**Background**

A pool-care brand that sells online wants a solar-powered robot that floats on a private pool and skims leaves and insects off the surface. Owners leave it afloat all season. Most returns in this trade come from leaks, parcel damage and single failed units.

**Goals**

- Serve pools of up to 100 m². Sweep five times that area in a 10-hour day, at 7 m/min or more.
- Catch debris down to 0.5 mm. Hold 3 litres or 1 kg, and keep it in when the robot stops.
- Run 28 hours on a full charge without sun. In summer sun, run 10 hours a day without the mains.
- Recharge within 4 hours from the brand's 19 V adapter (5.5 x 2.1 mm barrel plug).
- Let the owner empty the catch from the pool's edge, with the robot afloat.
- Touch liner and tile walls without scratching them.
- Be carried in one hand, and stand on paving without resting on its drives.

**Constraints**

- At most 600 x 510 x 210 mm and 5 kg.
- Electronics sealed to IP67. Chlorinated or salt water, and full sun.
- Stored energy under 100 Wh, for parcel transport.
- Packed, it survives drops from 0.8 m.
- A returns desk can change a failed electrical unit outside the sealed electronics without breaking that seal.
- 20,000 a year. The maker is a plastics moulder with a hand assembly line. Its moulds open in one direction, with simple side pins and slides, and it has no two-shot tools.

## Design

## What the pool asks for

Heights are measured from the floor under the feet.

- **Sweep:** 500 m² in 600 min at 7 m/min needs an intake at least 120 mm wide.
- **Drag:** two pontoons and the basket show about 0.032 m² to the water. At 0.117 m/s, ½ x 1000 x 0.032 x 0.117² = 0.22 N.
- **Head-on bump:** 5.5 kg at 0.17 m/s carries 0.08 J. With 1 mm of give that peaks near 160 N.
- **Lifting:** 5.5 kg x 9.81 x 2 for a jerk = 108 N.
- **Energy:** 28 h from a pack under 100 Wh. A 55.5 Wh pack allows 1.98 W.

## Where the catch sits, and what floats it

| Choice | Taken | Rejected, and why |
|---|---|---|
| Hull | Two pontoons, basket between them | One hull 390 mm long with a 210 mm basket behind: it parts the leaves before they reach the basket, and 1 kg of dead weight acts 300 mm aft of its middle, 2.9 N·m against about 0.38 N·m per degree, so it trims 8° |
| Lift | Closed-cell foam in free-flooding pontoons | Sealed hollow pontoons: long seams between large mouldings, and one leak loses half the lift |
| Steering | Two reversible propellers, 140 mm apart | One propeller and a rudder: backing out of a corner, a 40 x 40 mm rudder feels about 0.01 N |
| Access | Solar panel lifts with the deck | Fixed panel beside a hatch: 356 mm of panel and 285 mm of basket opening make 641 mm, over the length limit |

The floats hold about 2.1 litres each. Their waterplane, 2 x 0.09 x 0.42 m, sinks 13 mm per kilogram. I estimate the waterline near 100 mm, which puts 20 mm of water over the propellers and dips the lower part of the intake rotor.

## Getting leaves in and keeping them in

The throat is 158 mm wide inside at the waterline. A 50 mm rotor at 60 rpm has a tip speed of 0.16 m/s, above the hull's 0.12 m/s at 7 m/min, so it draws leaves in instead of pushing them ahead. Behind it a weir with a foam strip lies back in the flow and rises at rest. Its edge then stands at 106 mm, 6 mm above the water. The basket's floor lies at 22 mm, so that 3 litres fit below that edge. Over so deep a floor the weir would hang straight down, so a rib on each side catches it 26° below level.

The rotor lifts out with the basket. Its motor stays in a dry case in the port pontoon and drives it through two open gears, 30 mm apart one above the other, which part upward. Studs under the lid hold the basket down with 0.3 mm of play, so the gears stay in mesh.

## Drives that live under water

| Axis | Needs | Has |
|---|---|---|
| Propeller, 64 mm, 87 mm pitch | 0.11 N x 0.087 / 2π / 0.4 = 0.004 N·m | 0.02 N·m rated, 0.05 peak, at 867 rpm |
| Rotor | little in clear water; the rest is for matted leaves | 0.12 N·m rated, limited to 0.16 |
| Lid at 55° | 0.88 kg x 9.81 x 0.23 m x cos 50° = 1.3 N·m, or 6 N at 217 mm | two friction stays of 10 N |

At 0.16 N·m the rotor's tip pushes with 6.4 N, so a finger stalls it. A gear tooth takes 0.16 / 0.015 = 10.7 N, about 3.4 MPa at its root.

A lip seal on the 5 mm propeller shaft would rub at 0.23 m/s. The thrusters therefore have potted stators with wet rotors, and no shaft seal. The rotor's 4 mm shaft rubs at only 0.013 m/s, so a lip seal serves there, with an outer bush to take the gear's side load.

## Walls, steps and hands

Two 45 mm bow rollers lead the hull and two 40 mm side rollers set its width. A head-on bump on one bow roller bends its 8 mm stub: 160 N x 11.8 mm / 48 mm³ = 39 MPa. Glass-filled PP breaks near 80 MPa when cool, but the stub's root is a sharp corner, which can double the stress, and sun weakens it. So its strength isn't shown: the root needs a radius, and a new sum for warm material. Four feet hold the propellers 16 mm off the ground.

A wall that bulges into the pool would rub on the flank's paint, so a strip of EVA foam 1 mm thick covers the widest part of each flank. Silicone would wear longer, but glue doesn't hold on it. Astern there are no rollers. Two buffers of the same foam on the stern caps reach 10 mm beyond the slider's knob, the aftmost hard part. One alone, 254 mm² and 16 mm long, pushes back with about 0.15 MPa x 254 mm² = 38 N at 4 mm of give, and so takes ½ x 38 N x 4 mm = 0.08 J.

The bow grip belongs to the chassis, not to the lid. Two of the chassis' eight screws sit beside it. The hand pulls about 35 mm ahead of them and the frame levers on the next seats, 55 mm aft, so each carries up to 54 N x 90 / 55 = 88 N on about 39 mm² of full thread, 2.3 MPa, where ASA shears at about 25. Pockets in the flanks serve for two hands.

## Keeping the electronics dry

One box at the stern holds pack, boards and charger. A 2.5 mm cord in a 2 mm groove is squeezed 20%. Thirteen screws stand outside the cord, so none pierces the seal. Under 1 m of water, about 160 N presses the cover on to its gasket.

Eight sealed M8 connectors in the front wall serve thrusters, sensors, tail lights, panel and rotor motor. The mode slider works through the closed wall by a magnet. In a parcel drop at an assumed 50 g the 0.3 kg pack pushes with 147 N, so it lies under a tray with four screws.

## Pieces, materials and processes

At 20,000 a year nearly every own piece is worth a mould.

| Pieces | Material | Process, and what it asks |
|---|---|---|
| Shells, lid | ASA, painted | Injection moulded, 3 mm walls |
| Inner hulls, liners, chassis, stern panel, dry box, drive case | ASA, for sun | Injection moulded, 2 to 3 mm, side pins for cross holes |
| Box cover, lenses, blister caps, light pipes | PC | Injection moulded |
| Floats, stern buffers | Closed-cell EVA foam | Foamed in a shut mould |
| Flank strips | Closed-cell EVA foam, 1 mm, with an adhesive back | Die cut |
| Basket, rotor, weir, feet | PP | Injection moulded; slides for the basket's windows |
| Pods, propellers, roller brackets, hinge leaves | PP-GF30 | Injection moulded; each pod split lengthwise |
| Rollers, gears | Acetal | Injection moulded |
| Gasket, button, socket bung | Silicone | Compression moulded |
| Basket mesh, 450 µm | PP | Die cut, welded in |
| Propeller shafts, rotor axles | 316 stainless | Turned |

Bought: 9 W panel, 3S2P lithium-ion pack (11.1 V, 5 Ah), motors, ranging sensors, connectors, bearings, lid stays and A4 screws.

## Leads

Thruster leads run up inside the struts and forward under the box. Sensor leads are clipped under the chassis. The panel's lead lies in a loose loop on the box cover, which the opening lid draws out. Panel and rotor motor share a connector type but use different contacts, so swapping them closes no circuit.

## Building and mending it

1. Fill, wire and close the dry box.
2. Stick the flank strips on the shells, and bond the buffers to the stern caps with solvent-free polyurethane adhesive. Close each pontoon on the bench with six screws, then add its thruster.
3. Push each pontoon's peg into the side of the box and screw the pontoon on from above.
4. Fit chassis, lid, lead plugs and stern panel. The basket goes in last.

A thruster comes off with three screws and one plug. The tail lights and the rotor motor sit inside the pontoons. To reach them, the pontoon has to come off the box and be opened, because the box covers one of its screws. Changing the pack means opening the box.

## Check against the brief

| Target | Verdict |
|---|---|
| 600 x 510 x 210 mm, 5 kg | Met: 550 x 458 x 190 mm, 4.5 kg |
| 500 m² a day | 0.158 x 7 x 600 = 664 m²; to be tested with the speed |
| 7 m/min | To be tested, as the basket stands ahead of the propellers; torque is ample |
| 0.5 mm debris | Met: 450 µm mesh |
| 3 litres or 1 kg | 1 kg is carried, and even as dead weight sinks the hull by only about 13 mm. 3 litres met: 176 x 213 x 81 mm = 3.0 litres lie below the weir's edge. With a floor 26 mm higher it would be only about 2.1 litres. The depth costs 0.18 x 0.026 / 0.027 = 17% more drag, which the tests of speed and run time have to cover |
| Catch kept in at rest | To be tested with a light catch and with 1 kg of wet leaves: the weir stands 6 mm above an estimated waterline. 1 kg of dead weight would raise the water to about 113 mm, 7 mm over the weir, but a skimmed catch is borne by the water it lies in: to sink the edge it would have to be 1 / (1 - 6 / 13) = 1.9 times as dense as water |
| 28 h | 55.5 / 1.95 = 28.5 h. The 1.95 W is an estimate, with 0.03 N x 0.117 m/s / 0.1 = 0.04 W for the basket's lowest 26 mm, and the margin is thin; to be tested. If it falls short, the pack needs 3 Ah cells: 11.1 V x 6 Ah = 66.6 Wh |
| 10 h a day on sun | 9 W x 5 h x 0.75 = 34 Wh against 19.5 Wh; to be tested in full sun, as the charger stops while the cells are over 45 °C |
| 4 h recharge | 5 Ah / 1.8 A = 2.8 h plus the taper; to be tested |
| Emptied afloat | To be tested; I expect 8 to 10° of trim with the lid open |
| No scratching | Met ahead and along the sides on straight walls. On gentle bulges and astern, foam meets the wall first: the strips lie 1.9 - 1 = 0.9 mm inside the rollers' line, and the buffers reach 280 - 270 = 10 mm beyond the knob. Both, and their bond, are to be tested on liner and tile. Missed where a wall bulges more tightly than about 275² / (2 x 18 mm) = 2.1 m in radius: it reaches the ribbed cap ahead of the side roller. A soft face that follows the cap's ribs and still lets the roller lead has to be worked out; the model doesn't have it |
| One-hand carry, standing | Met, once the pontoons have drained |
| IP67, 0.8 m drops, a season in pool water and sun | To be tested. The packing isn't in the model yet: to keep to 50 g it has to give at least 0.8 m / 50 = 16 mm. Chlorine attacks acetal, so rollers, gears and bearings need a long soak in pool water first, or another plastic |
| Under 100 Wh | Met: 55.5 Wh |
| Outside units changed with the seal intact | Met for everything on the eight connectors. Power switch and charging socket are part of the box |
| Simple moulds, no two-shot tools | Met: side pins and slides at most |

Also open, to be settled before release:

- Each side roller hangs on one 2.9 mm thread. That suits glancing contact of about 20 N, not a 160 N knock. It needs a pin held at both ends, which the model doesn't have.
- The flank lies only about 2 mm inside the line that touches both rollers of a side, and its strip 0.9 mm. The moulding tolerances have to be added up against that; if they use it up, the side rollers must stand further out.
- Below about 13° the stays no longer hold the lid, and it falls shut. That can pinch fingers: its 0.88 kg x 9.81 x 0.23 m = 2.0 N·m rests on the bow rim, 0.49 m from the hinge, with 4 N, and on a finger at the aft edge of the basket opening, 0.13 m from the hinge, with at most 15 N, or at the charging socket, 0.052 m from the hinge, with at most 38 N. It lands with 2.0 N·m x 0.23 rad - 20 N x 0.012 m = 0.2 J. A damper has to slow that fall; none is drawn yet.

design.py (build123d, millimetres) builds the pieces and their assembly, and ends with product, the parts list, where each made piece names the folder of its shop programs. Its other words: bodies: what moves as one, the first standing still; joins: how the copies of a body hold; joints: a tree, each at 0 in the pose drawn; after: joints that move first; holds_by: the pair that keeps a setting, or hand, or load; stops: copies that meet at the end of a range; loops: pins that close a linkage; couples: gears, screws, belts and cables; cables: drawn only; order: each copy with the way it comes from, and how far; show: about six seconds of the product at work; comes_out: pulls right out; carries: the load of its use; yearly: how many are made in a year; spec: the ratings, loads, sizes and flows of such a product; aside: pushed off its place meanwhile; drives: what moves each axis; tools: tool points with their payload; balances: it walks, flies, swims or balances. Part 1 of 4:

FILE: design.py
"""Solar pool surface skimmer: a floating catamaran with two propellers, an intake rotor and a lift-out basket.

x runs to starboard, y forward, z up. Hull mouldings are drawn for the starboard side, on the hull's datum.
"""
import math
from functools import cache

from build123d import *


# ---------------------------------------------------------------- walls and fastenings
HULL = 3.0  # shells, inner hulls and lid
SKIN = 2.5  # chassis, stern panel and feet
WALL = 2.2  # dry box
THIN = 2.0  # small mouldings and the basket
DRAFT = 1.0
BOSS_DRAFT = 0.6
SHUT_OFF = 3.5  # lean of an opening's edge, across which the mould's halves meet
SCREW_D, PILOT, CLEAR, BOSS_D = 2.9, 2.3, 3.2, 6.4  # ISO 7049 ST2.9 thread-forming screws
POST_SCREW_D, POST_PILOT, POST_CLEAR, POST_BOSS_D, POST_BORE = 3.5, 2.8, 4.2, 7.4, 7.6  # ST3.5, in coarse clearance holes
LEAD_IN = 0.4
COVE = 0.5  # radius of an inside corner between walls, as a part of the wall

# ---------------------------------------------------------------- pontoon lines
# Control points of the grey shell: one line a station from stern to stem, each from the keel to the deck seam
SHELL_LINES = [
    [(124, -190, 30), (137, -191, 31), (151, -198, 42), (155, -216, 71), (143, -232, 96), (122, -239, 107), (104, -240, 110), (103, -225, 116), (103, -232, 140), (102, -243, 160), (98, -251, 174), (90, -258, 184), (78, -263, 186)],
    [(125, -186, 29), (139, -187, 30), (154, -194, 42), (158, -211, 71), (148, -226, 97), (135, -229, 108), (129, -222, 112), (121, -223, 123), (112, -232, 143), (106, -241, 161), (100, -248, 175), (91, -255, 184), (78, -259, 186)],
    [(126, -180, 28), (141, -180, 29), (157, -186, 41), (162, -201, 72), (154, -215, 99), (141, -219, 110), (133, -217, 117), (124, -219, 128), (115, -227, 146), (110, -235, 163), (102, -241, 173), (94, -247, 184), (78, -251, 186)],
    [(128, -165, 27), (145, -165, 28), (163, -168, 39), (170, -180, 72), (163, -192, 100), (148, -198, 114), (137, -199, 125), (126, -202, 138), (120, -208, 154), (116, -213, 164), (106, -217, 170), (102, -221, 183), (88, -223, 185)],
    [(134, -120, 25), (155, -120, 26), (177, -120, 37), (186, -125, 72), (179, -128, 103), (161, -130, 119), (147, -131, 130), (138, -132, 143), (134, -133, 156), (125, -134, 160), (122, -135, 168), (120, -135, 177), (112, -135, 179)],
    [(147, -35, 23), (172, -35, 24), (194, -35, 36), (202, -35, 72), (196, -35, 103), (178, -35, 119), (164, -35, 127), (155, -35, 137), (151, -35, 148), (142, -35, 152), (139, -35, 160), (138, -35, 168), (131, -35, 170)],
    [(157, 55, 23), (183, 55, 24), (204, 55, 36), (212, 55, 71), (206, 55, 100), (190, 55, 115), (177, 55, 122), (168, 55, 130), (163, 55, 138), (154, 55, 142), (152, 55, 150), (151, 55, 158), (144, 55, 160)],
    [(164, 140, 24), (189, 140, 25), (207.5, 140, 37), (212, 140, 70), (207.5, 135, 97), (196, 132, 110), (186, 130, 116), (177, 128, 124), (170, 126, 130), (162, 125, 135), (159, 125, 142), (158, 125, 150), (151, 125, 151)],
    [(168, 195, 27), (188, 193, 29), (203.5, 195, 43), (207.5, 198, 70), (203.5, 195, 93), (195, 190, 105), (187, 187, 111), (179, 184, 118), (172, 181, 124), (166, 178, 129), (163, 176, 136), (161, 173, 143), (155, 171, 145)],
    [(170, 219, 35), (186, 217, 37), (198, 220, 50), (203, 225, 71), (200, 223, 91), (192, 216, 102), (185, 207, 108), (178, 201, 113), (172, 198, 120), (166, 194, 126), (163, 190, 133), (160, 185, 141), (156, 182, 143)],
    [(171, 231, 45), (182, 230, 47), (190, 233, 58), (190, 240, 74), (189, 239, 93), (186, 233, 105), (181, 222, 110), (173, 208, 113), (166, 202, 118), (162, 197, 126), (159, 193, 133), (159, 189, 140), (156, 186, 142)],
    [(171, 237, 54), (179, 236, 55), (181, 240, 64), (171, 242, 76), (171, 241, 93), (169, 235, 107), (165, 223, 112), (158, 210, 115), (154, 204, 118), (155, 199, 126), (156, 196, 133), (156, 192, 139), (156, 189, 141)],
]
# The inner hull likewise, from the keel up the wall of the basket bay
INNER_LINES = [
    [(124, -190, 30), (114, -191, 31), (107, -195, 38), (106, -203, 50), (104, -211, 63), (102, -220, 78), (99, -230, 93), (99, -237, 105), (99, -238, 111), (96, -222, 117), (96, -219, 135), (96, -219, 152), (96, -219, 167)],
    [(125, -186, 29), (113, -186, 30), (105, -189, 37), (104, -195, 50), (102, -202, 63), (99, -209, 78), (97, -217, 93), (96, -222, 104), (96, -222, 111), (96, -215, 120), (96, -214, 135), (96, -214, 152), (96, -214, 166)],
    [(126, -180, 28), (112, -180, 29), (101, -181, 35), (99, -184, 48), (97, -188, 62), (96, -193, 77), (96, -198, 92), (96, -202, 104), (96, -203, 113), (96, -202, 123), (96, -202, 136), (96, -202, 151), (96, -202, 165)],
    [(128, -165, 27), (110, -165, 28), (97, -165, 33), (96, -166, 46), (96, -168, 60), (96, -171, 76), (96, -174, 91), (96, -176, 104), (96, -177, 114), (96, -177, 124), (96, -177, 136), (96, -177, 150), (96, -177, 163)],
    [(134, -120, 25), (110, -120, 26), (96, -120, 30), (96, -120, 44), (96, -120, 58), (96, -120, 74), (96, -120, 89), (96, -120, 102), (96, -120, 113), (96, -120, 123), (96, -120, 134), (96, -120, 146), (96, -120, 158)],
    [(147, -35, 23), (112, -35, 24), (96, -35, 28), (96, -35, 42), (96, -35, 56), (96, -35, 72), (96, -35, 87), (96, -35, 99), (96, -35, 110), (96, -35, 120), (96, -35, 130), (96, -35, 140), (96, -35, 151)],
    [(157, 55, 23), (114, 55, 24), (96, 55, 28), (96, 55, 42), (96, 60, 56), (96, 65, 70), (96, 70, 84), (96, 70, 95), (96, 70, 105), (96, 70, 114), (96, 70, 123), (96, 70, 132), (96, 70, 142)],
    [(164, 140, 24), (118, 135, 26), (96, 130, 31), (96, 135, 44), (96, 145, 57), (96, 150, 70), (96, 150, 83), (96, 150, 93), (96, 150, 102), (96, 147, 111), (96, 143, 119), (96, 141, 127), (96, 140, 135)],
    [(168, 195, 27), (130, 180, 29), (104, 172, 37), (97, 172, 52), (96, 172, 64), (96, 172, 76), (96, 172, 87), (96, 170, 96), (96, 166, 104), (96, 161, 110), (96, 157, 118), (96, 155, 126), (96, 154, 134)],
    [(170, 219, 35), (148, 211, 37), (130, 207, 47), (122, 206, 61), (120, 205, 75), (120, 202, 88), (120, 197, 98), (120, 188, 104), (120, 177, 109), (120, 166, 114), (120, 160, 121), (120, 158, 128), (120, 157, 134)],
    [(171, 231, 45), (159, 229, 47), (151, 231, 57), (151, 235, 73), (150, 234, 90), (149, 228, 104), (147, 218, 110), (143, 205, 113), (141, 194, 115), (141, 184, 119), (141, 177, 124), (141, 173, 129), (141, 171, 133)],
    [(171, 237, 54), (164, 236, 55), (162, 240, 64), (171, 242, 76), (171, 241, 93), (169, 235, 107), (165, 223, 112), (158, 210, 115), (153, 204, 118), (152, 201, 122), (150, 199, 126), (148, 197, 129), (147, 196, 131)],
]
SEAM_GAP = (0.5, 1.7)  # between shell and inner hull, along the keel and round the stem
BAY_HALF = 96  # inner face of each pontoon
# Screw posts across the pontoon: y, z, where the inner hull's tube ends, where the shell's boss starts
CAP_POST, STERN_POST, BOW_POST = (-206, 84, 130.6, 133), (-162, 42, 127.5, 130), (150, 42, 166.5, 169)
NOSE_POST, TOP_POSTS = (214, 62, 182, 184), [(100, 126, 155, 155), (-188, 134, 110, 110)]
POSTS = [CAP_POST, STERN_POST, BOW_POST, NOSE_POST, *TOP_POSTS]
SPIGOT_D, SPIGOT_HOLE, CUP_DEPTH = 6.6, 6.55, 2  # cap, feet and bracket are pushed on spigots; the upper bosses enter cups
CUP_D, CUP_SLOT = POST_BOSS_D + 0.2, 1.4  # the forward cup locates the shell; the aft one is so much longer toward it, and only keeps it from turning
# Ways for the leads through the inner hull, as y, z: a window that passes a plug, and two notches for the sensor's lead
LEAD_WINDOW, LEAD_NOTCH, BOW_NOTCH = (-146, -124, 112, 125), (-131, -124, 143.5, 170), (161, 173, 127, 145)

# Carrying pocket in the flank: its window as y, z, and the liner behind it
POCKET = [(-162, 155), (-142, 128), (62, 123), (64, 135.5), (-50, 146.5)]
LINER = [(-166, 157), (-146, 117), (68, 117), (68, 137), (-50, 148.5)]
LINER_TROUGH = [(-144, 135), (-144, 118), (44, 118), (44, 129)]
LINER_BACK, LINER_TOE, TROUGH_X = (122, -102), 8.5, 110
LINER_SCREWS, LINER_SEAT = [(-102, 145), (56, 130)], 108

# Stern cap: its raked seam through the keel, and the dome aft of it
CAP_SEAM, CAP_RAKE, CAP_GAP = (-190, 30), 32, 0.7
CAP_DEPTH, CAP_POLE, CAP_RIBS = 42, (118, 70), 13
CAP_WEB_Z, WEB_DRAFT = (60, 96), 0.6

# Blister over the side roller: outlines as y, z at depths under its toed seam
BLISTER_SEAM, BLISTER_TOE = (196, -135), 8
BLISTER = {
    0: [(-183, 79), (-176, 90), (-160, 95), (-128, 93), (-99, 84), (-89, 74), (-92, 63), (-108, 58), (-140, 58), (-172, 65)],
    8: [(-184, 79), (-177, 91), (-159, 96), (-124, 95), (-84, 88), (-76, 77), (-82, 61), (-105, 55), (-140, 55), (-171, 63)],
    16: [(-188, 79), (-179, 92), (-158, 98), (-118, 98), (-54, 93), (-45, 82), (-64, 58), (-100, 51), (-140, 51), (-171, 61)],
    26: [(-198, 80), (-185, 94), (-157, 100), (-112, 101), (-34, 96), (-23, 84), (-50, 54), (-96, 46), (-140, 46), (-174, 59)],
    42: [(-206, 80), (-190, 95), (-157, 102), (-110, 103), (-29, 98), (-17, 84), (-46, 52), (-95, 44), (-141, 44), (-177, 57)],
}
BLISTER_HEIGHT, BLISTER_POLE, BLISTER_RIBS = 30, (-163, 82), 9
BLISTER_SCREWS, BLISTER_CUP = [(-138, 77), (-114, 74)], 9

# Guide rollers and feet
SIDE_ROLLER_D, BOW_ROLLER_D, ROLLER_PIN_D, ROLLER_HUB, ROLLER_SPOKES = 40, 45, 5, 7, 6
SIDE_ROLLER, BOW_ROLLER, BOW_ROLLER_H = (209, -168, 72.5), (183, 247.5, 65), 23
ROLLER_PLAY = 0.3
BRACKET = [(-70, -10.5), (6, -10.5), (6, 0), (-24, 0), (-26, 6.5), (-70, 5)]  # y, z about the roller's seat
BRACKET_W, BRACKET_PEG_Y, BRACKET_PEG_D = 10, 185, 4  # a peg on the shell clocks the bracket's tail
STUB_D, STUB_L, STUB_PILOT = 8, 17, 13  # the bow roller's axle, moulded on its bracket
FOOT = [(-52, 9), (-50, 2), (3, 0), (10, 24), (10, 51), (-10, 51), (-10, 23)]  # y from its post, z
FOOT_W = 10

# Soft parts that meet the wall where no roller does: a strip on the flank, as y, z and thickness, and a buffer on the stern cap, from its aft end
FLANK_STRIP, FLANK_STRIP_T = (-30, 205, 60, 84), 1
STERN_BUFFER, STERN_BUFFER_D, BUFFER_STUD_D = (120, -280, 84), 18, 5.9
BOND = 0.03  # the adhesive under them

# Floats fill the pontoons from stern cap to bow; forward they lie high, so that they lift under the centre of gravity and keep a reserve: y, z
FLOAT = [(-188.5, 35.5), (-165, 32.5), (-110, 30), (-5, 29), (80, 78), (192, 93), (192, 101), (150, 129), (75, 129), (73, 114), (-207, 114), (-228, 99)]
FLOAT_PARTING, FLOAT_PLAY, FLOAT_TAIL = 124, 0.6, -250
FLOAT_REBATE = (70, 140, 106.5)  # y to y, and x: the way of the rotor motor's lead

# ---------------------------------------------------------------- deck
# The solar panel lies in this plane, which falls toward the bow; lid and chassis are drawn on it
DECK_SLOPE = 5
DECK = Plane(origin=(0, 0, 164)).rotated((-DECK_SLOPE, 0, 0))
CROWN, CROWN_ALONG, CROWN_ACROSS = 11, 4300, 1050  # height of the deck over the panel, and its two radii
LID_STERN, LID_STERN_CORNER, LID_BOW, LID_BOW_CORNER = -269, -264, 232, (153, 215)
LID_GAP, LID_CORNER_R = 1.8, 5
LID_RIM, LID_RIM_SLOPE = -10, 1.5
LID_COVES = (1.5, 1.2)  # under the deck, along the recess and inside the rim
PANEL_STERN, PANEL_BOW, PANEL_T = -211, 146, 3
TAPE, TAPE_Y, TAPE_X, TAPE_TOE = (19, 310, 1.1), -25, 84, 4.5  # foam tape lets lid and panel expand apart
PANEL_SIDE = [(85, -195), (109, -30), (114, 139)]
BEVEL = 10  # how far the recess widens up to the crown
GRIP_AFT, GRIP_BOW, GRIP_END, GRIP_LIP = 170, 212, (122, 199), 4.2
STRIP_L, STRIP_W, STRIP_H, STRIP_Y = 160, 15, 5, -5
LAMPS, LAMP_D, LAMP_SEAT = [(-47.5, -234), (-23, -236), (23, -236), (47.5, -234)], 4.5, -1.5
HINGE_X, HINGE_Y, HINGE_Z, HINGE_PIN_D, HINGE_R, HINGE_EAR = 35.5, -255, -8.9, 3, 4, 5
HINGE = DECK.from_local_coords((0, HINGE_Y, HINGE_Z))
LEAF_SCREWS, LEAF_T, LEAF_RIB = (11, 27), 2.5, 5
# Two friction stays hold the lid and stop it where the basket lifts clear; its weight then still lies over the floats
LID_OPEN, STAY_X, STAY_FOOT, STAY_HEAD, STAY_EYE, STAY_STUB_D, STAY_SCREW_X = 55, 119.2, -38, 148, 3, 4, 127.5
STAY_SHUT = STAY_HEAD - STAY_FOOT
STAY_OPEN = Vector(STAY_HEAD - HINGE_Y, 0).rotate(Axis.Z, LID_OPEN) - Vector(STAY_FOOT - HINGE_Y, 0)
STAY_STROKE, STAY_SWING = STAY_OPEN.length - STAY_SHUT, math.degrees(math.atan2(STAY_OPEN.Y, STAY_OPEN.X))
MAGNET_D, MAGNET_H, LID_MAGNET = 8, 3, (138, 159)
PANEL_LEAD = (20, -190)
HOLD_DOWN = (90, 136, 0.3)  # x, y and play of the studs that keep the basket's gear in mesh

# Chassis under the lid
CHASSIS_TOP, CHASSIS_AFT, CHASSIS_INSET, CHASSIS_SKIRT, BEAM_DEPTH = -12, -129, 4, 8, 15
BAY_OPENING, CHASSIS_LIP = (93.5, -122, 163), 2.9
GATE_TAB_Y, GATE_TAB_W = -140, 9  # on each inner hull's rim, aft of the chassis, where the gate's stub stands free
BAY_SCREWS, GRIP_SCREW, BOW_TOE = [(101, -85), (101, 25), (101, 130)], (144, 185), 23  # the last, beside the grip, enters the inner hull's toed bow wall
CHASSIS_SCREWS = [*BAY_SCREWS, GRIP_SCREW]
LEAD_CLIPS, LEAD_GRIP = [(110, -60), (112, 0), (115, 95)], 2.9  # pairs of ribs that pinch the sensors' leads
SENSOR, SENSOR_TOE, SENSOR_SIZE, SENSOR_EARS = (74, 219), 6, (38, 11, 16), 24

# ---------------------------------------------------------------- stern panel and dry box
STERN_FACE, STERN_CORNER, STERN_CHAMFER, STERN_BLEND = -261, (82, -249), 41, 10
BROW = [(105, -246, 57), (205, -270.5, 7)]  # z, y in the middle, and how far it curves forward at BROW_HALF
BROW_HALF, STERN_RETURN = 130, 7
STERN_OUTLINE = [(82, 131), (100, 130), (100, 150), (97, 164), (90, 175), (76, 181.5), (45, 180)]
STERN_ARCH = 140
STERN_SCREW, STERN_TAB = (HINGE_X, -243.8, 141.8), 2.2  # from below, through tabs into the dry box
SLIDER_Z, SLIDER_TRAVEL, KNOB, KNOB_R, SLIDER_GUIDE, SLIDER_FRONT = 156, 10, (12, 18), 3.5, -257.5, -270
BUTTON_AT, BUTTON, BUTTON_FRONT, BUTTON_FLANGE = (58, 147.5), (24, 17), -258, 1.6
# Dry box
BOX_HALF, BOX_AFT, BOX_FWD, BOX_R = 84, -239, -142, 12
BOX_FLOOR, BOX_TAIL_FLOOR, BOX_STEP, BOX_RIM, BOX_FLANGE = 108, 134, -217, 163, 8.5
BOX_SEAT = BAY_HALF - 0.05
BUTTON_BACK = BOX_AFT + 0.5  # the boot's flange is squeezed against the box
BOX_PEG, BOX_PEG_D, BOX_PEG_L = (-212, 151), 5, 8  # each closed pontoon is pushed on to the box by a peg, and screwed from above
BOX_SCREW, BOX_LUG = DECK.from_local_coords((BAY_HALF + HULL / 2, -158, -28)), (7, 3)  # the lug's half width and floor
COVER_SCREWS = [(s * x, y) for x, y in [(27, -244.3), (75.6, -243.9), (89.3, -200), (89.3, -172), (68, -136.7), (34, -136.7)] for s in (1, -1)] + [(0, -136.7)]
COVER_T, COVER_LIP, GASKET_D, GASKET_OFFSET = 2.5, 5, 2.5, 0.6
BATTERY, BATTERY_Y, BATTERY_PAD, PAD_X, PAD_CORNER = (111, 67, 19), -179.5, (24, 46, 2), 38, 3
TRAY_Z, TRAY_T = BOX_FLOOR + WALL + BATTERY[2] + 0.7 * BATTERY_PAD[2], 1.6
BOARD, BOARD_Z, BOARD_T, BOARD_CORNER = (132, 66), 136.7, 1.6, 3
BOARD_HOLES = [(x, y) for x in (-59.5, 59.5) for y in (-28.5, 28.5)]
LIGHT_BOARD, LIGHT_BOARD_AT, LIGHT_BOARD_HOLES = (103, 17), (0, -227.5, 154), [(-36, 2), (36, 2)]
JACK_AT, VENT_AT, PANEL_CLIP = (66, -203), (-30, -152), (62, -222)
JACK_SEAT = BOX_RIM + COVER_T + 0.8  # on its squeezed sealing washer
SOCKET_X, SOCKET_Y, SOCKET_PITCH = 55, -206, 2.5  # JST headers on the main board
# The JST series: pitch, width and height of the header, height with its plug, and amperes
JST = {"XH": (SOCKET_PITCH, 5.8, 7, 9.8, 3), "XA": (SOCKET_PITCH, 6.4, 7.6, 9.8, 3), "EH": (SOCKET_PITCH, 3.8, 6, 8.1, 3), "PH": (2, 4.5, 6, 8, 2)}
SWITCH_SOCKET, JACK_SOCKET, PANEL_SOCKET = 44, 30, -44
POWER_SOCKET, MOTOR_SOCKET, SENSOR_SOCKET, TAIL_SOCKET = -160.5, -171.7, -184.2, -195.5
LEAD_D, CORE_D = 3.2, 1.6
# Sealed M8 connectors (IEC 61076-2-104) in the box's front wall, alike on both sides: thruster, tail light, panel or rotor motor, sensor
PORT_X, PORT_Z, PORT_D, PORT_ELBOW, PORT_TAIL = (19, 35, 51, 67.5), 146.5, 8, 14.5, 22
PORT_POLES, PORT_Y, PORT_SEAT = (3, 2, 5, 4), BOX_FWD - 0.1, -WALL - 0.87  # the flange squeezes its sealing washer

# ---------------------------------------------------------------- thrusters, drawn along y from the pod's aft face
POD_AT, POD_D, POD_L, POD_NOSE = (70, -193, 48), 32, 57, 15
STRUT_Y, STRUT_CHORD, STRUT_T, POD_SEAT = 25, 40, 14, 7.5
MOTOR_LEAD_Y = POD_AT[1] + STRUT_Y
POD_SCREWS, POD_LOCK_Y, POD_NOSE_SCREW = [(14, 23), (36, 23), (14, 52)], 6, (48, 4)
STATOR_D, STATOR_Y, STATOR_L, STATOR_BORE, MAGNET_SLEEVE_D = 27, 10, 30, 16, 15
STATOR_PILOT = (25, 3)  # the end cap is pressed on it, which lines up the two bushes
SHAFT_D, SHAFT_FLAT, SHAFT_Y = 5, 0.5, (-24, 36)  # its tip stays clear of the stator, so that the washer takes the thrust
BUSH_D, BUSH_L, BUSH_FLANGE = 7, 4, (11, 1)  # flanged plain bearing 5 x 7 x 5, with its flange in that length
AFT_BUSH_Y, FRONT_BUSH_Y = 7, 32
PROP_D, PROP_HUB_D, PROP_Y, PROP_BLADES = 64, 22, (-31, -10), 3
PROP_THREAD = (2.5, 0.45, 7, 9)  # M2.5: pitch, length of thread and of hole
PROP_TURN = {1: -4, -1: 0}
BLADE_SPAN, BLADE_RISE, BLADE_START = 66, 16, -4  # degrees, mm along the axis, degrees from inboard

# ---------------------------------------------------------------- basket, rotor and its drive
BASKET_HALF, BASKET_AFT, BASKET_FWD, BASKET_FLOOR, BASKET_DRAFT, BASKET_DATUM = 92.9, -121, 104, 22, 1.5, 170
THROAT_HALF, THROAT_FWD, THROAT_FLOOR, BASKET_RIM = 83, 154.5, 72, 97.3
MESH_T, MESH_Z = 0.4, (58, 114)
MESH_MID = sum(MESH_Z) / 2
WING_Y, WING_X, WING_T, WING_PLAY, GUIDE_X = 153.4, 92.2, 1.8, 0.15, 88  # wings shut the gaps beside the throat, and slide in guides on the hulls
HANDLE_Y, HANDLE_W = 0, 24
ROTOR_Y, ROTOR_Z, ROTOR_D, ROTOR_HALF, ROTOR_SEAT = 134, 104, 50, 76.2, 79.1
FLAP_AT, FLAP_HALF, FLAP_RISE, FLAP_T, FLAP_PIN = (97.8, 68), 85.5, 38, 1.6, (3, 16)
FLAP_LEAN, FLAP_FALL, FLAP_FLOAT, FLAP_FLOAT_Z = 5.6, 122, (160, 7, 2), 27
FLAP_STOP = (81.2, 64.1, 50.4)  # inner end, y and top of the ribs on which the flap's edge comes to rest
MODULE, TEETH, GEAR_W, GEAR_X, BACKLASH = 1.5, 20, 6.5, 84.5, 0.4
GEAR_RIM = MODULE * (TEETH / 2 - 3)
CLIP_GROOVE, CLIP_D, CLIP_T = (3.2, 0.7), 7, 0.6  # E-clip DIN 6799 3.2
AXLE_X, AXLE_CLIPS = (60.7, 92.8), (ROTOR_HALF + 0.6, GEAR_X + GEAR_W + 0.1)
AXLE_GROOVES = [x - 0.05 - AXLE_X[0] for x in AXLE_CLIPS]
DRIVE_CLIP, DRIVE_SHAFT_END = GEAR_X - 0.1 - CLIP_T, 82.8
AXLE_FLATS = [(0, ROTOR_HALF - AXLE_X[0]), (AXLE_X[1] - AXLE_X[0], GEAR_X - AXLE_X[0])]  # from an end to the shoulder
DRIVE_Z = ROTOR_Z - MODULE * TEETH
DRIVE_SEAT, DRIVE_EARS, DRIVE_SHAFT_D, DRIVE_HUB, DRIVE_NOSE_D = 108, 21, 4, 3, 11
GEARMOTOR_D, GEARMOTOR_L, GEARMOTOR_FACE, CASE_BORE = 25, 52, 114, 27
GEARMOTOR_HOLES, GEARMOTOR_BOSS = (-8.5, 8.5), (7, 2.5)  # the 25GA370's face: two M3 holes 17 apart, and its pilot


# ================================================================ shared forms
def bspline(points, t):
    """The point at t (0 to len - 3) of the cubic B-spline with these control points."""
    spans = len(points) - 3
    knots = [0] * 3 + list(range(spans + 1)) + [spans] * 3
    t = min(max(t, 0), spans)
    k = min(int(t), spans - 1)
    d = list(points[k:k + 4])
    for r in (1, 2, 3):
        for j in range(3, r - 1, -1):
            a = (t - knots[j + k]) / (knots[j + k + 4 - r] - knots[j + k])
            d[j] = tuple(p * (1 - a) + q * a for p, q in zip(d[j - 1], d[j]))
    return d[3]


def sheet(lines, depth, shift=0.0):
    """The faired surface over a net of control points, laid depth further inboard along its normal."""
    fine, step, sections = 4, 0.01, []
    for i in range((len(lines) - 3) * fine + 1):
        here, aft, fwd = ([bspline(row, i / fine + h) for row in zip(*lines)] for h in (0, -step, step))
        points = []
        for t in (j / fine for j in range((len(here) - 3) * fine + 1)):
            along = Vector(bspline(fwd, t)) - Vector(bspline(aft, t))
            up = Vector(bspline(here, t + step)) - Vector(bspline(here, t - step))
            points.append(Vector(bspline(here, t)) - along.cross(up).normalized() * depth + Vector(shift, 0, 0))
        sections.append(Wire([Edge.make_spline(points, parameters=list(range(len(points))))]))
    return Shell.make_loft(sections).face()


@cache
def shell_face(depth):
    return sheet(SHELL_LINES, depth)


@cache
def inner_face(depth):
    """The inner hull's surface; its bay wall stays at BAY_HALF, and its rim stands back from the shell's."""
    lines = [[(x - SEAM_GAP[y > 160] * (x > BAY_HALF), y, z) for x, y, z in station] for station in INNER_LINES]
    return sheet(lines, -depth)


def rim_faces(outer, inner):
    return [Face.make_surface_from_curves(a, b) for a, b in zip(outer.edges(), inner.edges())]


def skin(outer, inner):
    """The wall between two faired surfaces."""
    return Solid(Shell([outer, inner, *rim_faces(outer, inner)])).fix()


def inboard(solid, face):
    return min(solid.split(face, keep=Keep.ALL), key=lambda s: s.center().X)


def outboard(solid, face):
    return max(solid.split(face, keep=Keep.ALL), key=lambda s: s.center().X)


def ring(points):
    """A smooth closed curve through the points."""
    return Wire([Edge.make_spline(points, periodic=True, parameters=list(range(len(points) + 1)))])


def drawn_in(points, inset):
    """The points of a closed plane curve, moved inward."""
    turn = math.copysign(1, sum(a[0] * b[1] - a[1] * b[0] for a, b in zip(points, points[1:] + points[:1])))
    moved = []
    for before, point, after in zip(points[-1:] + points, points, points[1:] + points[:1]):
        way = ((Vector(after) - Vector(point)).normalized() + (Vector(point) - Vector(before)).normalized()).normalized()
        moved.append((point[0] - turn * way.Y * inset, point[1] + turn * way.X * inset))
    return moved


def peg(at, way, d, length, draft=0.0):
    """A round boss or core pin from its free end, growing by the draft."""
    plane = Plane(origin=at, z_dir=way)
    if not draft:
        return Solid.make_cylinder(d / 2, length, plane)
    return Solid.make_cone(d / 2, d / 2 + length * math.tan(math.radians(draft)), length, plane)


def pilot(at, way, depth, d=PILOT):
    """A cored hole for a thread-forming screw, with its lead-in."""
    with BuildPart() as hole:
        with BuildSketch(Plane.XZ):
            Polygon((0, 0), (d / 2 + LEAD_IN, 0), (d / 2, LEAD_IN), (d / 2, depth), (0, depth), align=None)
        revolve(axis=Axis.Z)
    return Plane(origin=at, z_dir=way).location * hole.solid()


def deep_pilot(at, way, depth):
    """A pilot on a tapered core pin."""
    return pilot(at, way, 1) + peg(at, way, PILOT, depth, -BOSS_DRAFT)


def dowel(at, way, d, length):
    """A locating peg from its root, with its lead-in."""
    with BuildPart() as pin:
        with BuildSketch(Plane.XZ):
            Polygon((0, 0), (d / 2, 0), (d / 2 - 0.04, length - 2 * LEAD_IN), (d / 2 - LEAD_IN, length), (0, length), align=None)
        revolve(axis=Axis.Z)
    return Plane(origin=at, z_dir=way).location * pin.solid()


def outline(corners, radius=0.0, inset=0.0):
    """A polygon with rounded corners, drawn in by inset."""
    with BuildSketch() as sketch:
        Polygon(*corners, align=None)
        if inset:
            offset(amount=-inset, kind=Kind.INTERSECTION)
        if radius:
            fillet(sketch.vertices(), max(radius - inset, 0.5))
    return sketch.face()


def corners(u0, u1, v0, v1):
    return [(u0, v0), (u1, v0), (u1, v1), (u0, v1)]


def prism(face, plane, depth, draft=0.0):
    """The face, laid on the plane and extruded along its normal; it narrows by the draft."""
    solid = Solid.extrude(face, (0, 0, abs(depth)))
    if draft:
        solid = solid.draft(solid.faces().sort_by(Axis.Z)[1:-1], Plane.XY, draft)
    return plane.location * (solid.mirror(Plane.XY) if depth < 0 else solid)


def rounded(solid, way, radius):
    """With the edges of its end face rounded; way is where that face looks."""
    ends = [face for face in solid.faces() if face.normal_at().dot(Vector(way)) > 0.9]
    return solid.fillet(radius, max(ends, key=lambda face: face.center().dot(Vector(way))).edges())


def block(x0, x1, y0, y1, z0, z1):
    return Solid.make_box(x1 - x0, y1 - y0, z1 - z0, Plane((x0, y0, z0)))


def at_x(x):
    """Sketches on it are in y, z."""
    return Plane.YZ.offset(x)


def at_y(y):
    """Sketches on it are in x, z; its normal points aft."""
    return Plane.XZ.offset(-y)


def at_z(z):
    return Plane.XY.offset(z)


def tan(degrees):
    return math.tan(math.radians(degrees))


def flatted(d):
    """A shaft's section with its flat, which lies on top."""
    with BuildSketch() as sketch:
        Circle(d / 2)
        with Locations((0, d / 2 - SHAFT_FLAT)):
            Rectangle(d, d, align=(Align.CENTER, Align.MIN), mode=Mode.SUBTRACT)
    return sketch.face()


def other_hand(piece):
    with BuildPart() as mirrored:
        add(piece)
        mirror(about=Plane.YZ, mode=Mode.REPLACE)
    return mirrored.part


OUT, IN, FWD, AFT, UP, DOWN = (1, 0, 0), (-1, 0, 0), (0, 1, 0), (0, -1, 0), (0, 0, 1), (0, 0, -1)


# ================================================================ pontoons
def blister_x(y, depth=0.0):
    return BLISTER_SEAM[0] + (y - BLISTER_SEAM[1]) * tan(BLISTER_TOE) - depth


@cache
def blister(wall):
    """The fairing that carries the side roller, or with a wall the room in it."""
    body = Solid.make_loft([ring([(blister_x(y, depth + wall), y, z) for y, z in drawn_in(points, 0.9 * wall)]) for depth, points in BLISTER.items()])
    return rounded(body, OUT, COVE * wall) if wall else body


def blister_root(solid):
    """The edge in which the blister meets the flank."""
    return max((wire for face in solid.faces() for wire in face.inner_wires()), key=lambda wire: wire.bounding_box().max.X).edges()


def foot_notch(post):
    y, z, _, face = post
    return block(face - FOOT_W - 0.3, face + 0.3, y - 10.3, y + 10.3, z - 18.5, z - 7)


def nose_slot(x0, x1):
    return prism(outline(corners(BOW_ROLLER[1] - 21, 260, BOW_ROLLER[2] - 1, BOW_ROLLER[2] + BOW_ROLLER_H + 1.5), 2), at_x(x0), x1 - x0, 0.6)


@cache
def shell_bosses():
    """Screw bosses, and the peg for the roller bracket's tail."""
    bosses = [peg((x, y, z), OUT, POST_BOSS_D, 50, BOSS_DRAFT) - pilot((x, y, z), OUT, 50, POST_PILOT) for y, z, _, x in POSTS]
    _, z, _, x = NOSE_POST
    bosses.append(peg((x, BRACKET_PEG_Y, z), OUT, BOSS_D, 50, BOSS_DRAFT) + dowel((x + 1, BRACKET_PEG_Y, z), IN, BRACKET_PEG_D, 6))
    return [inboard(solid, shell_face(HULL / 2)) for solid in bosses]


def blister_cups():
    """They reach into the blister cap and take its screws' heads."""
    return [peg((blister_x(y, -BLISTER_CUP), y, z), IN, 10, BLISTER_CUP + 1.5, DRAFT) for y, z in BLISTER_SCREWS]


@cache
def shell_windows():
    """Pocket, roller slots, notches for feet and bracket, and the blister cap's screw holes."""
    x, y, z = SIDE_ROLLER
    return [
        prism(outline(POCKET, 2.5), at_x(112), 80, 0.6),
        prism(outline(corners(y - 11.5, y + 15.5, z - 1, z + ROLLER_HUB + 1), 1), at_x(x - SIDE_ROLLER_D / 2 - 6), 16),
        nose_slot(160, 208),
        block(160, BOW_ROLLER[0] + BRACKET_W / 2 + 0.4, 224, 250, BOW_ROLLER[2] - 11.5, BOW_ROLLER[2] + 2),
        foot_notch(STERN_POST),
        foot_notch(BOW_POST),
        *[peg((blister_x(y, SKIN - BLISTER_CUP), y, z), IN, 6.2, 12, DRAFT) + peg((blister_x(y), y, z), OUT, CLEAR, BLISTER_CUP + 1) for y, z in BLISTER_SCREWS],
    ]


@cache
def make_shell_right():
    with BuildPart() as shell:
        add(skin(shell_face(0), shell_face(HULL)))
        add(outboard(blister(0), shell_face(HULL / 2)))
        fillet(blister_root(shell.part), COVE * HULL)
        add(blister(HULL), mode=Mode.SUBTRACT)
        add(shell_bosses() + blister_cups())
        add(shell_windows(), mode=Mode.SUBTRACT)
    return shell.part


def make_shell_left():
    return other_hand(make_shell_right())


@cache
def make_flank_strip_right():
    """A soft band on the widest part of the flank, for walls that bulge between the rollers."""
    with BuildPart() as strip:
        blank = prism(outline(corners(*FLANK_STRIP), 6), at_x(185), 40)
        add(outboard(inboard(blank, sheet(SHELL_LINES, 0, FLANK_STRIP_T)), sheet(SHELL_LINES, 0, BOND)))
    return strip.part


def make_flank_strip_left():
    return other_hand(make_flank_strip_right())


def chassis_seat(x, y):
    """Where a chassis screw enters the inner hull."""
    return DECK.from_local_coords((x, y, CHASSIS_TOP - SKIN))


def deck_pilots():
    """For the screws of chassis and dry box: where each enters, and its hole."""
    seats = [(chassis_seat(x, y), 9, PILOT) for x, y in CHASSIS_SCREWS] + [(BOX_SCREW, 10.8, POST_PILOT)]
    return [(at, pilot(at, -DECK.z_dir, depth, d)) for at, depth, d in seats]


def post_tube(y, z, x, boss_x):
    """It ends in a spigot that the shell's boss butts on, or in a cup that the boss enters."""
    if boss_x > x:
        return peg((x, y, z), IN, POST_BORE + 3.6, x - 85, BOSS_DRAFT) + peg((boss_x, y, z), IN, SPIGOT_D, boss_x - x + 1)
    mouth, length = (x + CUP_DEPTH, y, z), x + CUP_DEPTH - 85
    if (y, z) == TOP_POSTS[0][:2]:
        return peg(mouth, IN, POST_BORE + 3.6, length, BOSS_DRAFT) - pilot(mouth, IN, CUP_DEPTH, CUP_D)
    with BuildPart() as slotted:
        with BuildSketch():
            SlotCenterToCenter(CUP_SLOT, POST_BORE + 3.6)
        extrude(amount=length, taper=-BOSS_DRAFT)
        with BuildSketch():
            SlotCenterToCenter(CUP_SLOT, CUP_D)
        extrude(amount=CUP_DEPTH, mode=Mode.SUBTRACT)
        chamfer(slotted.faces().sort_by(Axis.Z)[0].inner_wires()[0].edges(), LEAD_IN)
    return Plane(origin=mouth, x_dir=(0, TOP_POSTS[0][0] - y, TOP_POSTS[0][1] - z), z_dir=IN).location * slotted.solid()


def wing_half(z):
    """Half the thickness of the basket's wings."""
    return WING_T / 2 + (z - THROAT_FLOOR) * tan(BOSS_DRAFT)


def wing_guide(way, z0, z1):
    """A rib ahead of the wing or behind it, bevelled on top."""
    face = lambda z: WING_Y + way * (wing_half(z) + WING_PLAY)
    section = [(face(z0), z0), (face(z1 - 3), z1 - 3), (face(z1) + way * 1.2, z1), (face(z1) + way * 2, z1), (face(z0) + way * 2, z0)]
    return inboard(prism(outline(section[::way]), at_x(GUIDE_X), 16, -BOSS_DRAFT), inner_face(HULL / 2))


def chassis_lug(x, y, root):
    """The seat of a chassis screw, on the deck plane, from x = root outboard."""
    top = CHASSIS_TOP - SKIN
    lug = prism(outline(corners(y - 3.4, y + 3.4, top - 11, top + 3), 1), at_x(root), x + 3.4 - root, DRAFT)
    return lug.split(at_z(top), keep=Keep.BOTTOM)


def grip_lug():
    """Its root is toed like the bow wall."""
    x, y = GRIP_SCREW
    return chassis_lug(x, y, x - 5).split(Plane(origin=(x - 3.4, y, 0), z_dir=(1, -tan(BOW_TOE), 0)), keep=Keep.TOP)


@cache
def inner_hull_bosses(drive):
    """Screw tubes, pod stand-offs, the basket's guides, the gate's tab, and the seats of chassis, dry box, liner and rotor drive."""
    wall_x, pod_face = BAY_HALF + HULL / 2, POD_AT[0] + POD_SEAT
    bosses = [outboard(post_tube(*post), inner_face(HULL / 2)) for post in POSTS]
    for y, z in POD_SCREWS:
        at = (pod_face, POD_AT[1] + y, POD_AT[2] + z)
        bosses.append(inboard(peg(at, OUT, BOSS_D, 30, DRAFT) - pilot(at, OUT, 30), inner_face(HULL / 2)))
    seats = [(LINER_SEAT, y, z) for y, z in LINER_SCREWS] + [(DRIVE_SEAT, ROTOR_Y + s * DRIVE_EARS, DRIVE_Z) for s in (1, -1) if drive]
    bosses += [outboard(peg(at, IN, BOSS_D, 14, DRAFT) - pilot(at, IN, 15), inner_face(HULL / 2)) for at in seats]
    bosses += [DECK.location * lug for lug in (*[chassis_lug(x, y, BAY_HALF - 0.5) for x, y in BAY_SCREWS], grip_lug())]
    top = CHASSIS_TOP - SKIN
    tab = corners(GATE_TAB_Y - GATE_TAB_W / 2, GATE_TAB_Y + GATE_TAB_W / 2, top - 4, top)
    bosses.append(DECK.location * prism(outline(tab), at_x(BAY_HALF - 0.5), HULL + 1))
    bosses += [peg(BOX_SCREW, -DECK.z_dir, POST_BOSS_D + 0.4, 13), dowel((wall_x, *BOX_PEG), IN, BOX_PEG_D, BOX_PEG_L + HULL / 2)]
    return bosses + [wing_guide(1, THROAT_FLOOR - 2, ROTOR_Z + 12), wing_guide(-1, DRIVE_Z + 8, ROTOR_Z - 8)]


def inner_hull_bores():
    """The wells in which the post screws lie."""
    return [peg((x - HULL, y, z), IN, POST_BORE, x - 88, BOSS_DRAFT) for y, z, x, _ in POSTS]


@cache
def inner_hull_holes(drive):
    """For the post screws, the leads' plugs and the rotor drive's nose."""
    holes = [peg((x - 4, y, z), OUT, POST_CLEAR, 7) for y, z, x, _ in POSTS] + [prism(outline(corners(*LEAD_WINDOW), 4), at_x(BAY_HALF - 2), 7, DRAFT)]
    return holes + [peg((BAY_HALF - 2, ROTOR_Y, DRIVE_Z), OUT, DRIVE_NOSE_D, 7)] * drive


@cache
def inner_hull_notches():
    """In its rim: for the bow roller, the feet, the dry box's lug and the sensor's lead."""
    half, (_, y, z) = BOX_LUG[0] + 0.4, BOX_SCREW
    lug = [(y - half, z + half * tan(DECK_SLOPE)), (y + half, z - half * tan(DECK_SLOPE)), (y + half, 175), (y - half, 175)]
    return [nose_slot(182, 140), foot_notch(STERN_POST), foot_notch(BOW_POST), prism(outline(lug), at_x(BAY_HALF - 3), 12),
            prism(outline(corners(*LEAD_NOTCH), 3), at_x(BAY_HALF - 3), 12), prism(outline(corners(*BOW_NOTCH), 2), at_x(155), -45, BOSS_DRAFT)]


@cache
def inner_hull(drive):
    with BuildPart() as hull:
        add(skin(inner_face(0), inner_face(HULL)))
        add(inner_hull_bosses(drive))
        add(inner_hull_bores(), mode=Mode.SUBTRACT)
        add(inner_hull_holes(drive) + inner_hull_notches() + [hole for _, hole in deck_pilots()], mode=Mode.SUBTRACT)
    return hull.part


def make_inner_hull_right():
    return inner_hull(False)


def make_inner_hull_left():
    """With the seat of the rotor drive."""
    return other_hand(inner_hull(True))


def float_tail():
    """The part of the float that fills the stern cap."""
    rings = [cap_ring(rise, size, HULL + FLOAT_PLAY + 0.6) for rise, size in [(-0.2, 1), *[dome(angle) for angle in (10, 25, 40, 55, 70)]]]
    return Solid.make_loft(rings).split(at_y(FLOAT_TAIL), keep=Keep.BOTTOM)


def float_pockets(draft=DRAFT):
    """From outboard: room for the stern cap's tongue with the tail light, and for the stern foot."""
    (cap, _, tongue, _), (foot, _, _, face) = CAP_POST, STERN_POST
    return [prism(outline(corners(-270, cap + 8, CAP_WEB_Z[0] - 1.2, 125), 3), at_x(tongue - 0.8), 40, -draft),
            prism(outline(corners(foot - 11, foot + 11, 20, FOOT[-2][1] + 1), 3), at_x(face - FOOT_W - 0.5), 60, -draft)]


@cache
def make_float_right():
    """Closed-cell foam, pushed on the inner hull's tubes; it also backs the shell."""
    y0, y1, rebate = FLOAT_REBATE
    with BuildPart() as foam:
        blank = Solid.extrude(at_x(90).location * outline(FLOAT, 3), (130, 0, 0))
        add(outboard(inboard(blank, shell_face(HULL + FLOAT_PLAY)), inner_face(HULL + FLOAT_PLAY)))
        add(float_tail())
        add(float_pockets(), mode=Mode.SUBTRACT)
        add([peg((90, y, z), OUT, POST_BORE + 3.6, 130) for y, z, _, _ in (CAP_POST, TOP_POSTS[0])], mode=Mode.SUBTRACT)
        add([peg((90, *STERN_POST[:2]), OUT, POST_BORE + 4, 35), peg((90, ROTOR_Y, DRIVE_Z), OUT, CASE_BORE + 8, 130)], mode=Mode.SUBTRACT)
        add(prism(outline(corners(y0, y1, 20, 140)), at_x(rebate), -15, -DRAFT), mode=Mode.SUBTRACT)
    return foam.part


def make_float_left():
    return other_hand(make_float_right())


@cache
def liner_body(grow):
    """The pocket's room, or with grow the liner's outside: a shallow upper part, a trough for the fingers, and two screw wells."""
    back = Plane(origin=(LINER_BACK[0] - grow, LINER_BACK[1], 0), z_dir=(1, -tan(LINER_TOE), 0))
    with BuildPart() as body:
        upper = prism(outline(LINER, 3, -grow), at_x(200), -95, BOSS_DRAFT).split(back, keep=Keep.TOP).solid()
        add(upper if grow else rounded(upper, IN, COVE * THIN))
        add(rounded(prism(outline(LINER_TROUGH, 3, 0.6 - grow), at_x(165), TROUGH_X - grow - 165, BOSS_DRAFT), IN, COVE * THIN + grow))
        if grow:
            fillet(body.edges(Select.NEW), COVE * THIN)
        add([peg((LINER_SEAT + THIN - grow, y, z), OUT, 6.2 + 1.6 * grow, back.origin.X + (y - LINER_BACK[1]) * tan(LINER_TOE) - LINER_SEAT + 4, BOSS_DRAFT) for y, z in LINER_SCREWS])
    return body.solid()


def liner_holes():
    return [peg((LINER_SEAT - 1, y, z), OUT, CLEAR, 5) for y, z in LINER_SCREWS]


@cache
def make_liner_right():
    with BuildPart() as liner:
        add(inboard(liner_body(THIN), shell_face(HULL + 0.5)))
        add([liner_body(0), *liner_holes()], mode=Mode.SUBTRACT)
    return liner.part


def make_liner_left():
    return other_hand(make_liner_right())


def cap_y(z, depth=0.0):
    return CAP_SEAM[0] - (z - CAP_SEAM[1]) * tan(CAP_RAKE) - CAP_GAP - depth


def dome(angle):
    """Height and size of a full dome, both from 0 to 1, at an angle from its rim."""
    rise = math.sin(math.radians(angle))
    return rise, math.cos(math.radians(angle)) ** 0.8 * (1 - 0.12 * rise)


def dome_steps(ribs, wall):
    """The rings of a lens: outside it is stepped in ribs, inside it is smooth and runs past the rim."""
    steps = [dome(86 * k / ribs) for k in range(ribs + 1)]
    if wall:
        return [(-0.04, 1.006)] + steps[1:]
    crests = [(0.25 * a[0] + 0.75 * b[0], 0.72 * a[1] + 0.28 * b[1]) for a, b in zip(steps, steps[1:])]
    return [step for pair in zip(steps, crests) for step in pair] + steps[-1:]


def cap_ring(rise, size, wall):
    """A section of the stern cap along its raked seam, so far inside its surface."""
    rim = [bspline(SHELL_LINES[0], t) for t in (0, 0.4, 0.9, 1.5, 2.1, 2.7, 3.3, 3.9, 4.5)] + [bspline(INNER_LINES[0], t) for t in (5.9, 4.9, 3.9, 2.7, 1.5, 0.8, 0.3)]
    points = [(CAP_POLE[0] + (x - CAP_POLE[0]) * size, CAP_POLE[1] + (z - CAP_POLE[1]) * size) for x, z in drawn_in([(x, z) for x, _, z in rim], wall)]
    return ring([(x, cap_y(z, rise * (CAP_DEPTH - 1.15 * wall)), z) for x, z in points])


@cache
def cap_body(wall):
    """The stern cap's ribbed outside, or with a wall the smooth room in it."""
    return Solid.make_loft([cap_ring(rise, size, wall) for rise, size in dome_steps(CAP_RIBS, wall)], ruled=not wall)


@cache
def cap_web():
    """The tongue that the pontoon's aftmost post clamps; it also carries the tail light."""
    y, _, x0, x1 = CAP_POST
    tongue = Solid.make_loft([(at_y(end).location * outline(corners(x0 - grow, x1 + grow, CAP_WEB_Z[0] - grow, CAP_WEB_Z[1] + grow))).outer_wire() for end, grow in ((y - 6 + run, -run * tan(WEB_DRAFT)) for run in (13, -57))])
    return (tongue - (tongue.split(at_y(-236), keep=Keep.TOP) - cap_body(THIN / 2))).solid()


def cap_screw_hole(length=6):
    y, z, x, _ = CAP_POST
    return peg((x - 2, y, z), OUT, SPIGOT_HOLE, length)


@cache
def make_stern_cap_right():
    with BuildPart() as cap:
        add(cap_body(0))
        add(cap_body(THIN), mode=Mode.SUBTRACT)
        add(cap_web())
        add([cap_screw_hole(), buffer_stud(BUFFER_STUD_D + 0.1)], mode=Mode.SUBTRACT)
    return cap.part


def make_stern_cap_left():
    return other_hand(make_stern_cap_right())


def buffer_stud(d):
    """It goes through the stern cap's wall."""
    x, _, z = STERN_BUFFER
    return peg((x, -256, z), AFT, d, 14)


@cache
def make_stern_buffer_right():
    """The aftmost part of the hull; its foot fits the stern cap's ribs."""
    with BuildPart() as buffer:
        add(rounded(peg(STERN_BUFFER, FWD, STERN_BUFFER_D, 32, DRAFT), AFT, 2))
        add(Pos(0, -BOND) * cap_body(0), mode=Mode.SUBTRACT)
        add(buffer_stud(BUFFER_STUD_D))
    return buffer.part


def make_stern_buffer_left():
    return other_hand(make_stern_buffer_right())


@cache
def blister_dome(wall):
    """The blister cap's ribbed outside, or with a wall the smooth room in it."""
    rim, rings = drawn_in(BLISTER[0], wall), []
    for rise, size in dome_steps(BLISTER_RIBS, wall):
        points = [(BLISTER_POLE[0] + (y - BLISTER_POLE[0]) * size, BLISTER_POLE[1] + (z - BLISTER_POLE[1]) * size) for y, z in rim]
        rings.append(ring([(blister_x(y, -0.3 - rise * (BLISTER_HEIGHT - wall)), y, z) for y, z in points]))
    return Solid.make_loft(rings, ruled=not wall)

def roller_boss_holes(length=0.0):
    x, y, z = SIDE_ROLLER
    seat = z + ROLLER_HUB + ROLLER_PLAY
    return [peg((x, y, seat - length), UP, PILOT, 7.6 + length), peg((x + 5.8, y, seat - length), UP, 3.6, 4.5 + length)]


@cache
def blister_cap_bosses():
    x, y, z = SIDE_ROLLER
    seats = [(blister_x(y, -BLISTER_CUP), y, z) for y, z in BLISTER_SCREWS]
    bosses = [peg(at, OUT, BOSS_D, 28, DRAFT) - pilot(at, OUT, 1) - peg(at, OUT, PILOT, 28, -BOSS_DRAFT) for at in seats]
    bosses.append(prism(outline([(x - 3.3, y - 3), (x + 25, y - 3.4), (x + 25, y + 3.4), (x - 3.3, y + 3)]), at_z(z + ROLLER_HUB + ROLLER_PLAY), 25))
    return [(boss & blister_dome(THIN / 2)).solid() for boss in bosses]


def roller_mouth():
    x, y, z = SIDE_ROLLER
    return prism(outline(corners(y - 30, y + SIDE_ROLLER_D / 2 + 0.6, 45, z + ROLLER_HUB + ROLLER_PLAY)), at_x(x + 19), -50, -DRAFT)


@cache
def make_blister_cap_right():
    with BuildPart() as cap:
        add(blister_dome(0))
        add([blister_dome(THIN), roller_mouth()], mode=Mode.SUBTRACT)
        add(blister_cap_bosses())
        add(roller_boss_holes(1), mode=Mode.SUBTRACT)
    return cap.part


def make_blister_cap_left():
    return other_hand(make_blister_cap_right())


def roller_pocket(d, axle, k):
    """One of the windows between a roller's spokes."""
    with BuildSketch() as window:
        Circle(d / 2 - 1.9)
        Circle(axle / 2 + 2.3, mode=Mode.SUBTRACT)
        with PolarLocations(0, ROLLER_SPOKES):
            Rectangle(d, 1.6, align=(Align.MIN, Align.CENTER), mode=Mode.SUBTRACT)
    return window.faces()[k]


def roller_tyre(d, height, crown):
    """A crowned drum, widest at half height."""
    with BuildPart() as tyre:
        with BuildSketch(Plane.XZ):
            with BuildLine():
                rim = d / 2 - crown
                Polyline((rim, 0), (0, 0), (0, height), (rim, height))
                ThreePointArc((rim, 0), (d / 2, height / 2), (rim, height))
            make_face()
        revolve(axis=Axis.Z)
    return tyre.solid()


def roller(d, height, axle, hub, crown=1, taper=0.0):
    """A tall one has a tapered bore, and a well over its hub for the screw's head."""
    with BuildPart() as wheel:
        add(roller_tyre(d, height, crown))
        add([prism(roller_pocket(d - 2 * crown, axle, k), at_z(height), -height, BOSS_DRAFT) for k in range(ROLLER_SPOKES)], mode=Mode.SUBTRACT)
        add([peg((0, 0, 0), UP, axle + 0.2, height, -taper), peg((0, 0, hub), UP, axle + 5.6, height, DRAFT)], mode=Mode.SUBTRACT)
    return wheel.part


def make_side_roller():
    return roller(SIDE_ROLLER_D, ROLLER_HUB, ROLLER_PIN_D, ROLLER_HUB)


def make_bow_roller():
    return roller(BOW_ROLLER_D, BOW_ROLLER_H, STUB_D, STUB_L - 2 * ROLLER_PLAY, 2, BOSS_DRAFT)


def stub_cores():
    """The screw's pilot from above, and the core from below."""
    return pilot((0, 0, STUB_L), DOWN, STUB_PILOT, POST_PILOT), peg((0, 0, STUB_L - STUB_PILOT - THIN), DOWN, 3.4, 13, BOSS_DRAFT)


def make_roller_bracket():
    """An I-section arm with the roller's axle; its web sits on the nose post and the shell's peg."""
    pocket = [(min(y, -5), z) for y, z in BRACKET]
    z = NOSE_POST[1] - BOW_ROLLER[2] + ROLLER_PLAY
    with BuildPart() as bracket:
        for way in (1, -1):
            add(prism(outline(BRACKET, 1.5), at_x(0), way * BRACKET_W / 2, DRAFT))
        for way in (1, -1):
            add(prism(outline(pocket, 2.5, 1.8), at_x(way * BRACKET_W / 2), -way * (BRACKET_W - THIN) / 2, DRAFT), mode=Mode.SUBTRACT)
        add(peg((0, 0, -1), UP, STUB_D + 0.02, STUB_L + 1, -BOSS_DRAFT))
        add([peg((-2, y - BOW_ROLLER[1], z), OUT, d, 4) for y, d in ((NOSE_POST[0], SPIGOT_HOLE), (BRACKET_PEG_Y, BRACKET_PEG_D + 0.1))], mode=Mode.SUBTRACT)
        add(stub_cores(), mode=Mode.SUBTRACT)
    return bracket.part


def foot_room(wall):
    return prism(outline(FOOT, 3, wall), at_x(-FOOT_W), FOOT_W - wall, DRAFT)


def make_foot_right():
    """A blade that keeps the hull off steps, cored from the inboard side."""
    with BuildPart() as foot:
        add(prism(outline(FOOT, 3), at_x(-FOOT_W), FOOT_W, DRAFT))
        fillet(foot.faces().sort_by(Axis.X)[-1].edges(), 1.5)
        add(foot_room(SKIN), mode=Mode.SUBTRACT)
        add(peg((1, 0, STERN_POST[1]), IN, SPIGOT_HOLE, 5), mode=Mode.SUBTRACT)
    return foot.part


def make_foot_left():
    return other_hand(make_foot_right())


# ================================================================ lid and chassis, drawn on the deck plane
@cache
def under_deck(depth):
    """All that lies more than depth under the deck's crown."""
    half, reach = 200, 300
    sag_x, sag_y = half ** 2 / (2 * CROWN_ACROSS), reach ** 2 / (2 * CROWN_ALONG)
    net = [[(i * half, j * reach, CROWN - depth + (-sag_x if i else sag_x) + (-sag_y if j else sag_y)) for j in (-1, 0, 1)] for i in (-1, 0, 1)]
    return Solid.extrude(Face.make_bezier_surface(net), (0, 0, -70))


@cache
def lid_plan(inset):
    """The lid's outline: its sides follow the shells' upper edges."""
    seam = [DECK.to_local_coords(Vector(bspline([station[-1] for station in SHELL_LINES], t))) for t in (1.5, 2, 2.5, 3, 4, 5, 6)]
    stern_x, (bow_x, bow_y) = SHELL_LINES[0][-1][0] - LID_GAP - inset, LID_BOW_CORNER
    side = [(stern_x, LID_STERN_CORNER + inset), *[(p.X - LID_GAP - inset, p.Y) for p in seam], (bow_x - inset, bow_y - inset)]
    with BuildSketch() as plan:
        with BuildLine():
            for s in (1, -1):
                Spline(*[(s * x, y) for x, y in side], tangents=((0, 1), (s * 0.02, 1)))
            for (x, y), middle in ((side[0], LID_STERN + inset), (side[-1], LID_BOW - inset)):
                ThreePointArc((-x, y), (0, middle), (x, y))
        make_face()
        fillet(plan.vertices().sort_by(Axis.Y)[-2:], max(LID_CORNER_R - inset, 1.5))
    return plan.face()


def plan_wall(plan, inset, z0, z1, draft=DRAFT):
    """A body over an outline that has this inset at z0, and narrows toward z1."""
    return Solid.make_loft([(Pos(0, 0, z) * plan(inset + abs(z - z0) * tan(draft))).outer_wire() for z in (z0, z1)], ruled=True)


@cache
def panel_plan(inset):
    with BuildSketch() as plan:
        with BuildLine():
            side = [(x - inset, y + inset * (1 - k)) for k, (x, y) in enumerate(PANEL_SIDE)]
            for s in (1, -1):
                ThreePointArc(*[(s * x, y) for x, y in side])
            for (x, y), middle in ((side[0], PANEL_STERN + inset), (side[-1], PANEL_BOW - inset)):
                ThreePointArc((-x, y), (0, middle), (x, y))
        make_face()
        fillet(plan.vertices(), max(6 - 0.6 * inset, 2))
    return plan.face()


@cache
def grip_plan(inset):
    x, y = GRIP_END[0] - inset, GRIP_END[1] - inset
    with BuildSketch() as plan:
        with BuildLine():
            ThreePointArc((-x, y), (0, GRIP_BOW - inset), (x, y))
            Polyline((x, y), (x, GRIP_AFT + inset), (-x, GRIP_AFT + inset), (-x, y))
        make_face()
        fillet(plan.vertices(), 13 - inset)
    return plan.face()


@cache
def recess(wall):
    """The panel's pocket and its bevelled rim, or with a wall the lid's underside there."""
    levels = [(-PANEL_T - TAPE[2] - wall, -wall), (-0.4 * wall, -wall - 0.1), (CROWN + 1 - 0.4 * wall, -wall - BEVEL)]
    body = Solid.make_loft([(Pos(0, 0, z) * panel_plan(inset)).outer_wire() for z, inset in levels], ruled=True)
    if wall:
        knee = levels[1][0]
        body = body.fillet(COVE * wall, body.edges().filter_by_position(Axis.Z, knee - 0.1, knee + 0.1))
    return rounded(body, DOWN, COVE * HULL + wall)
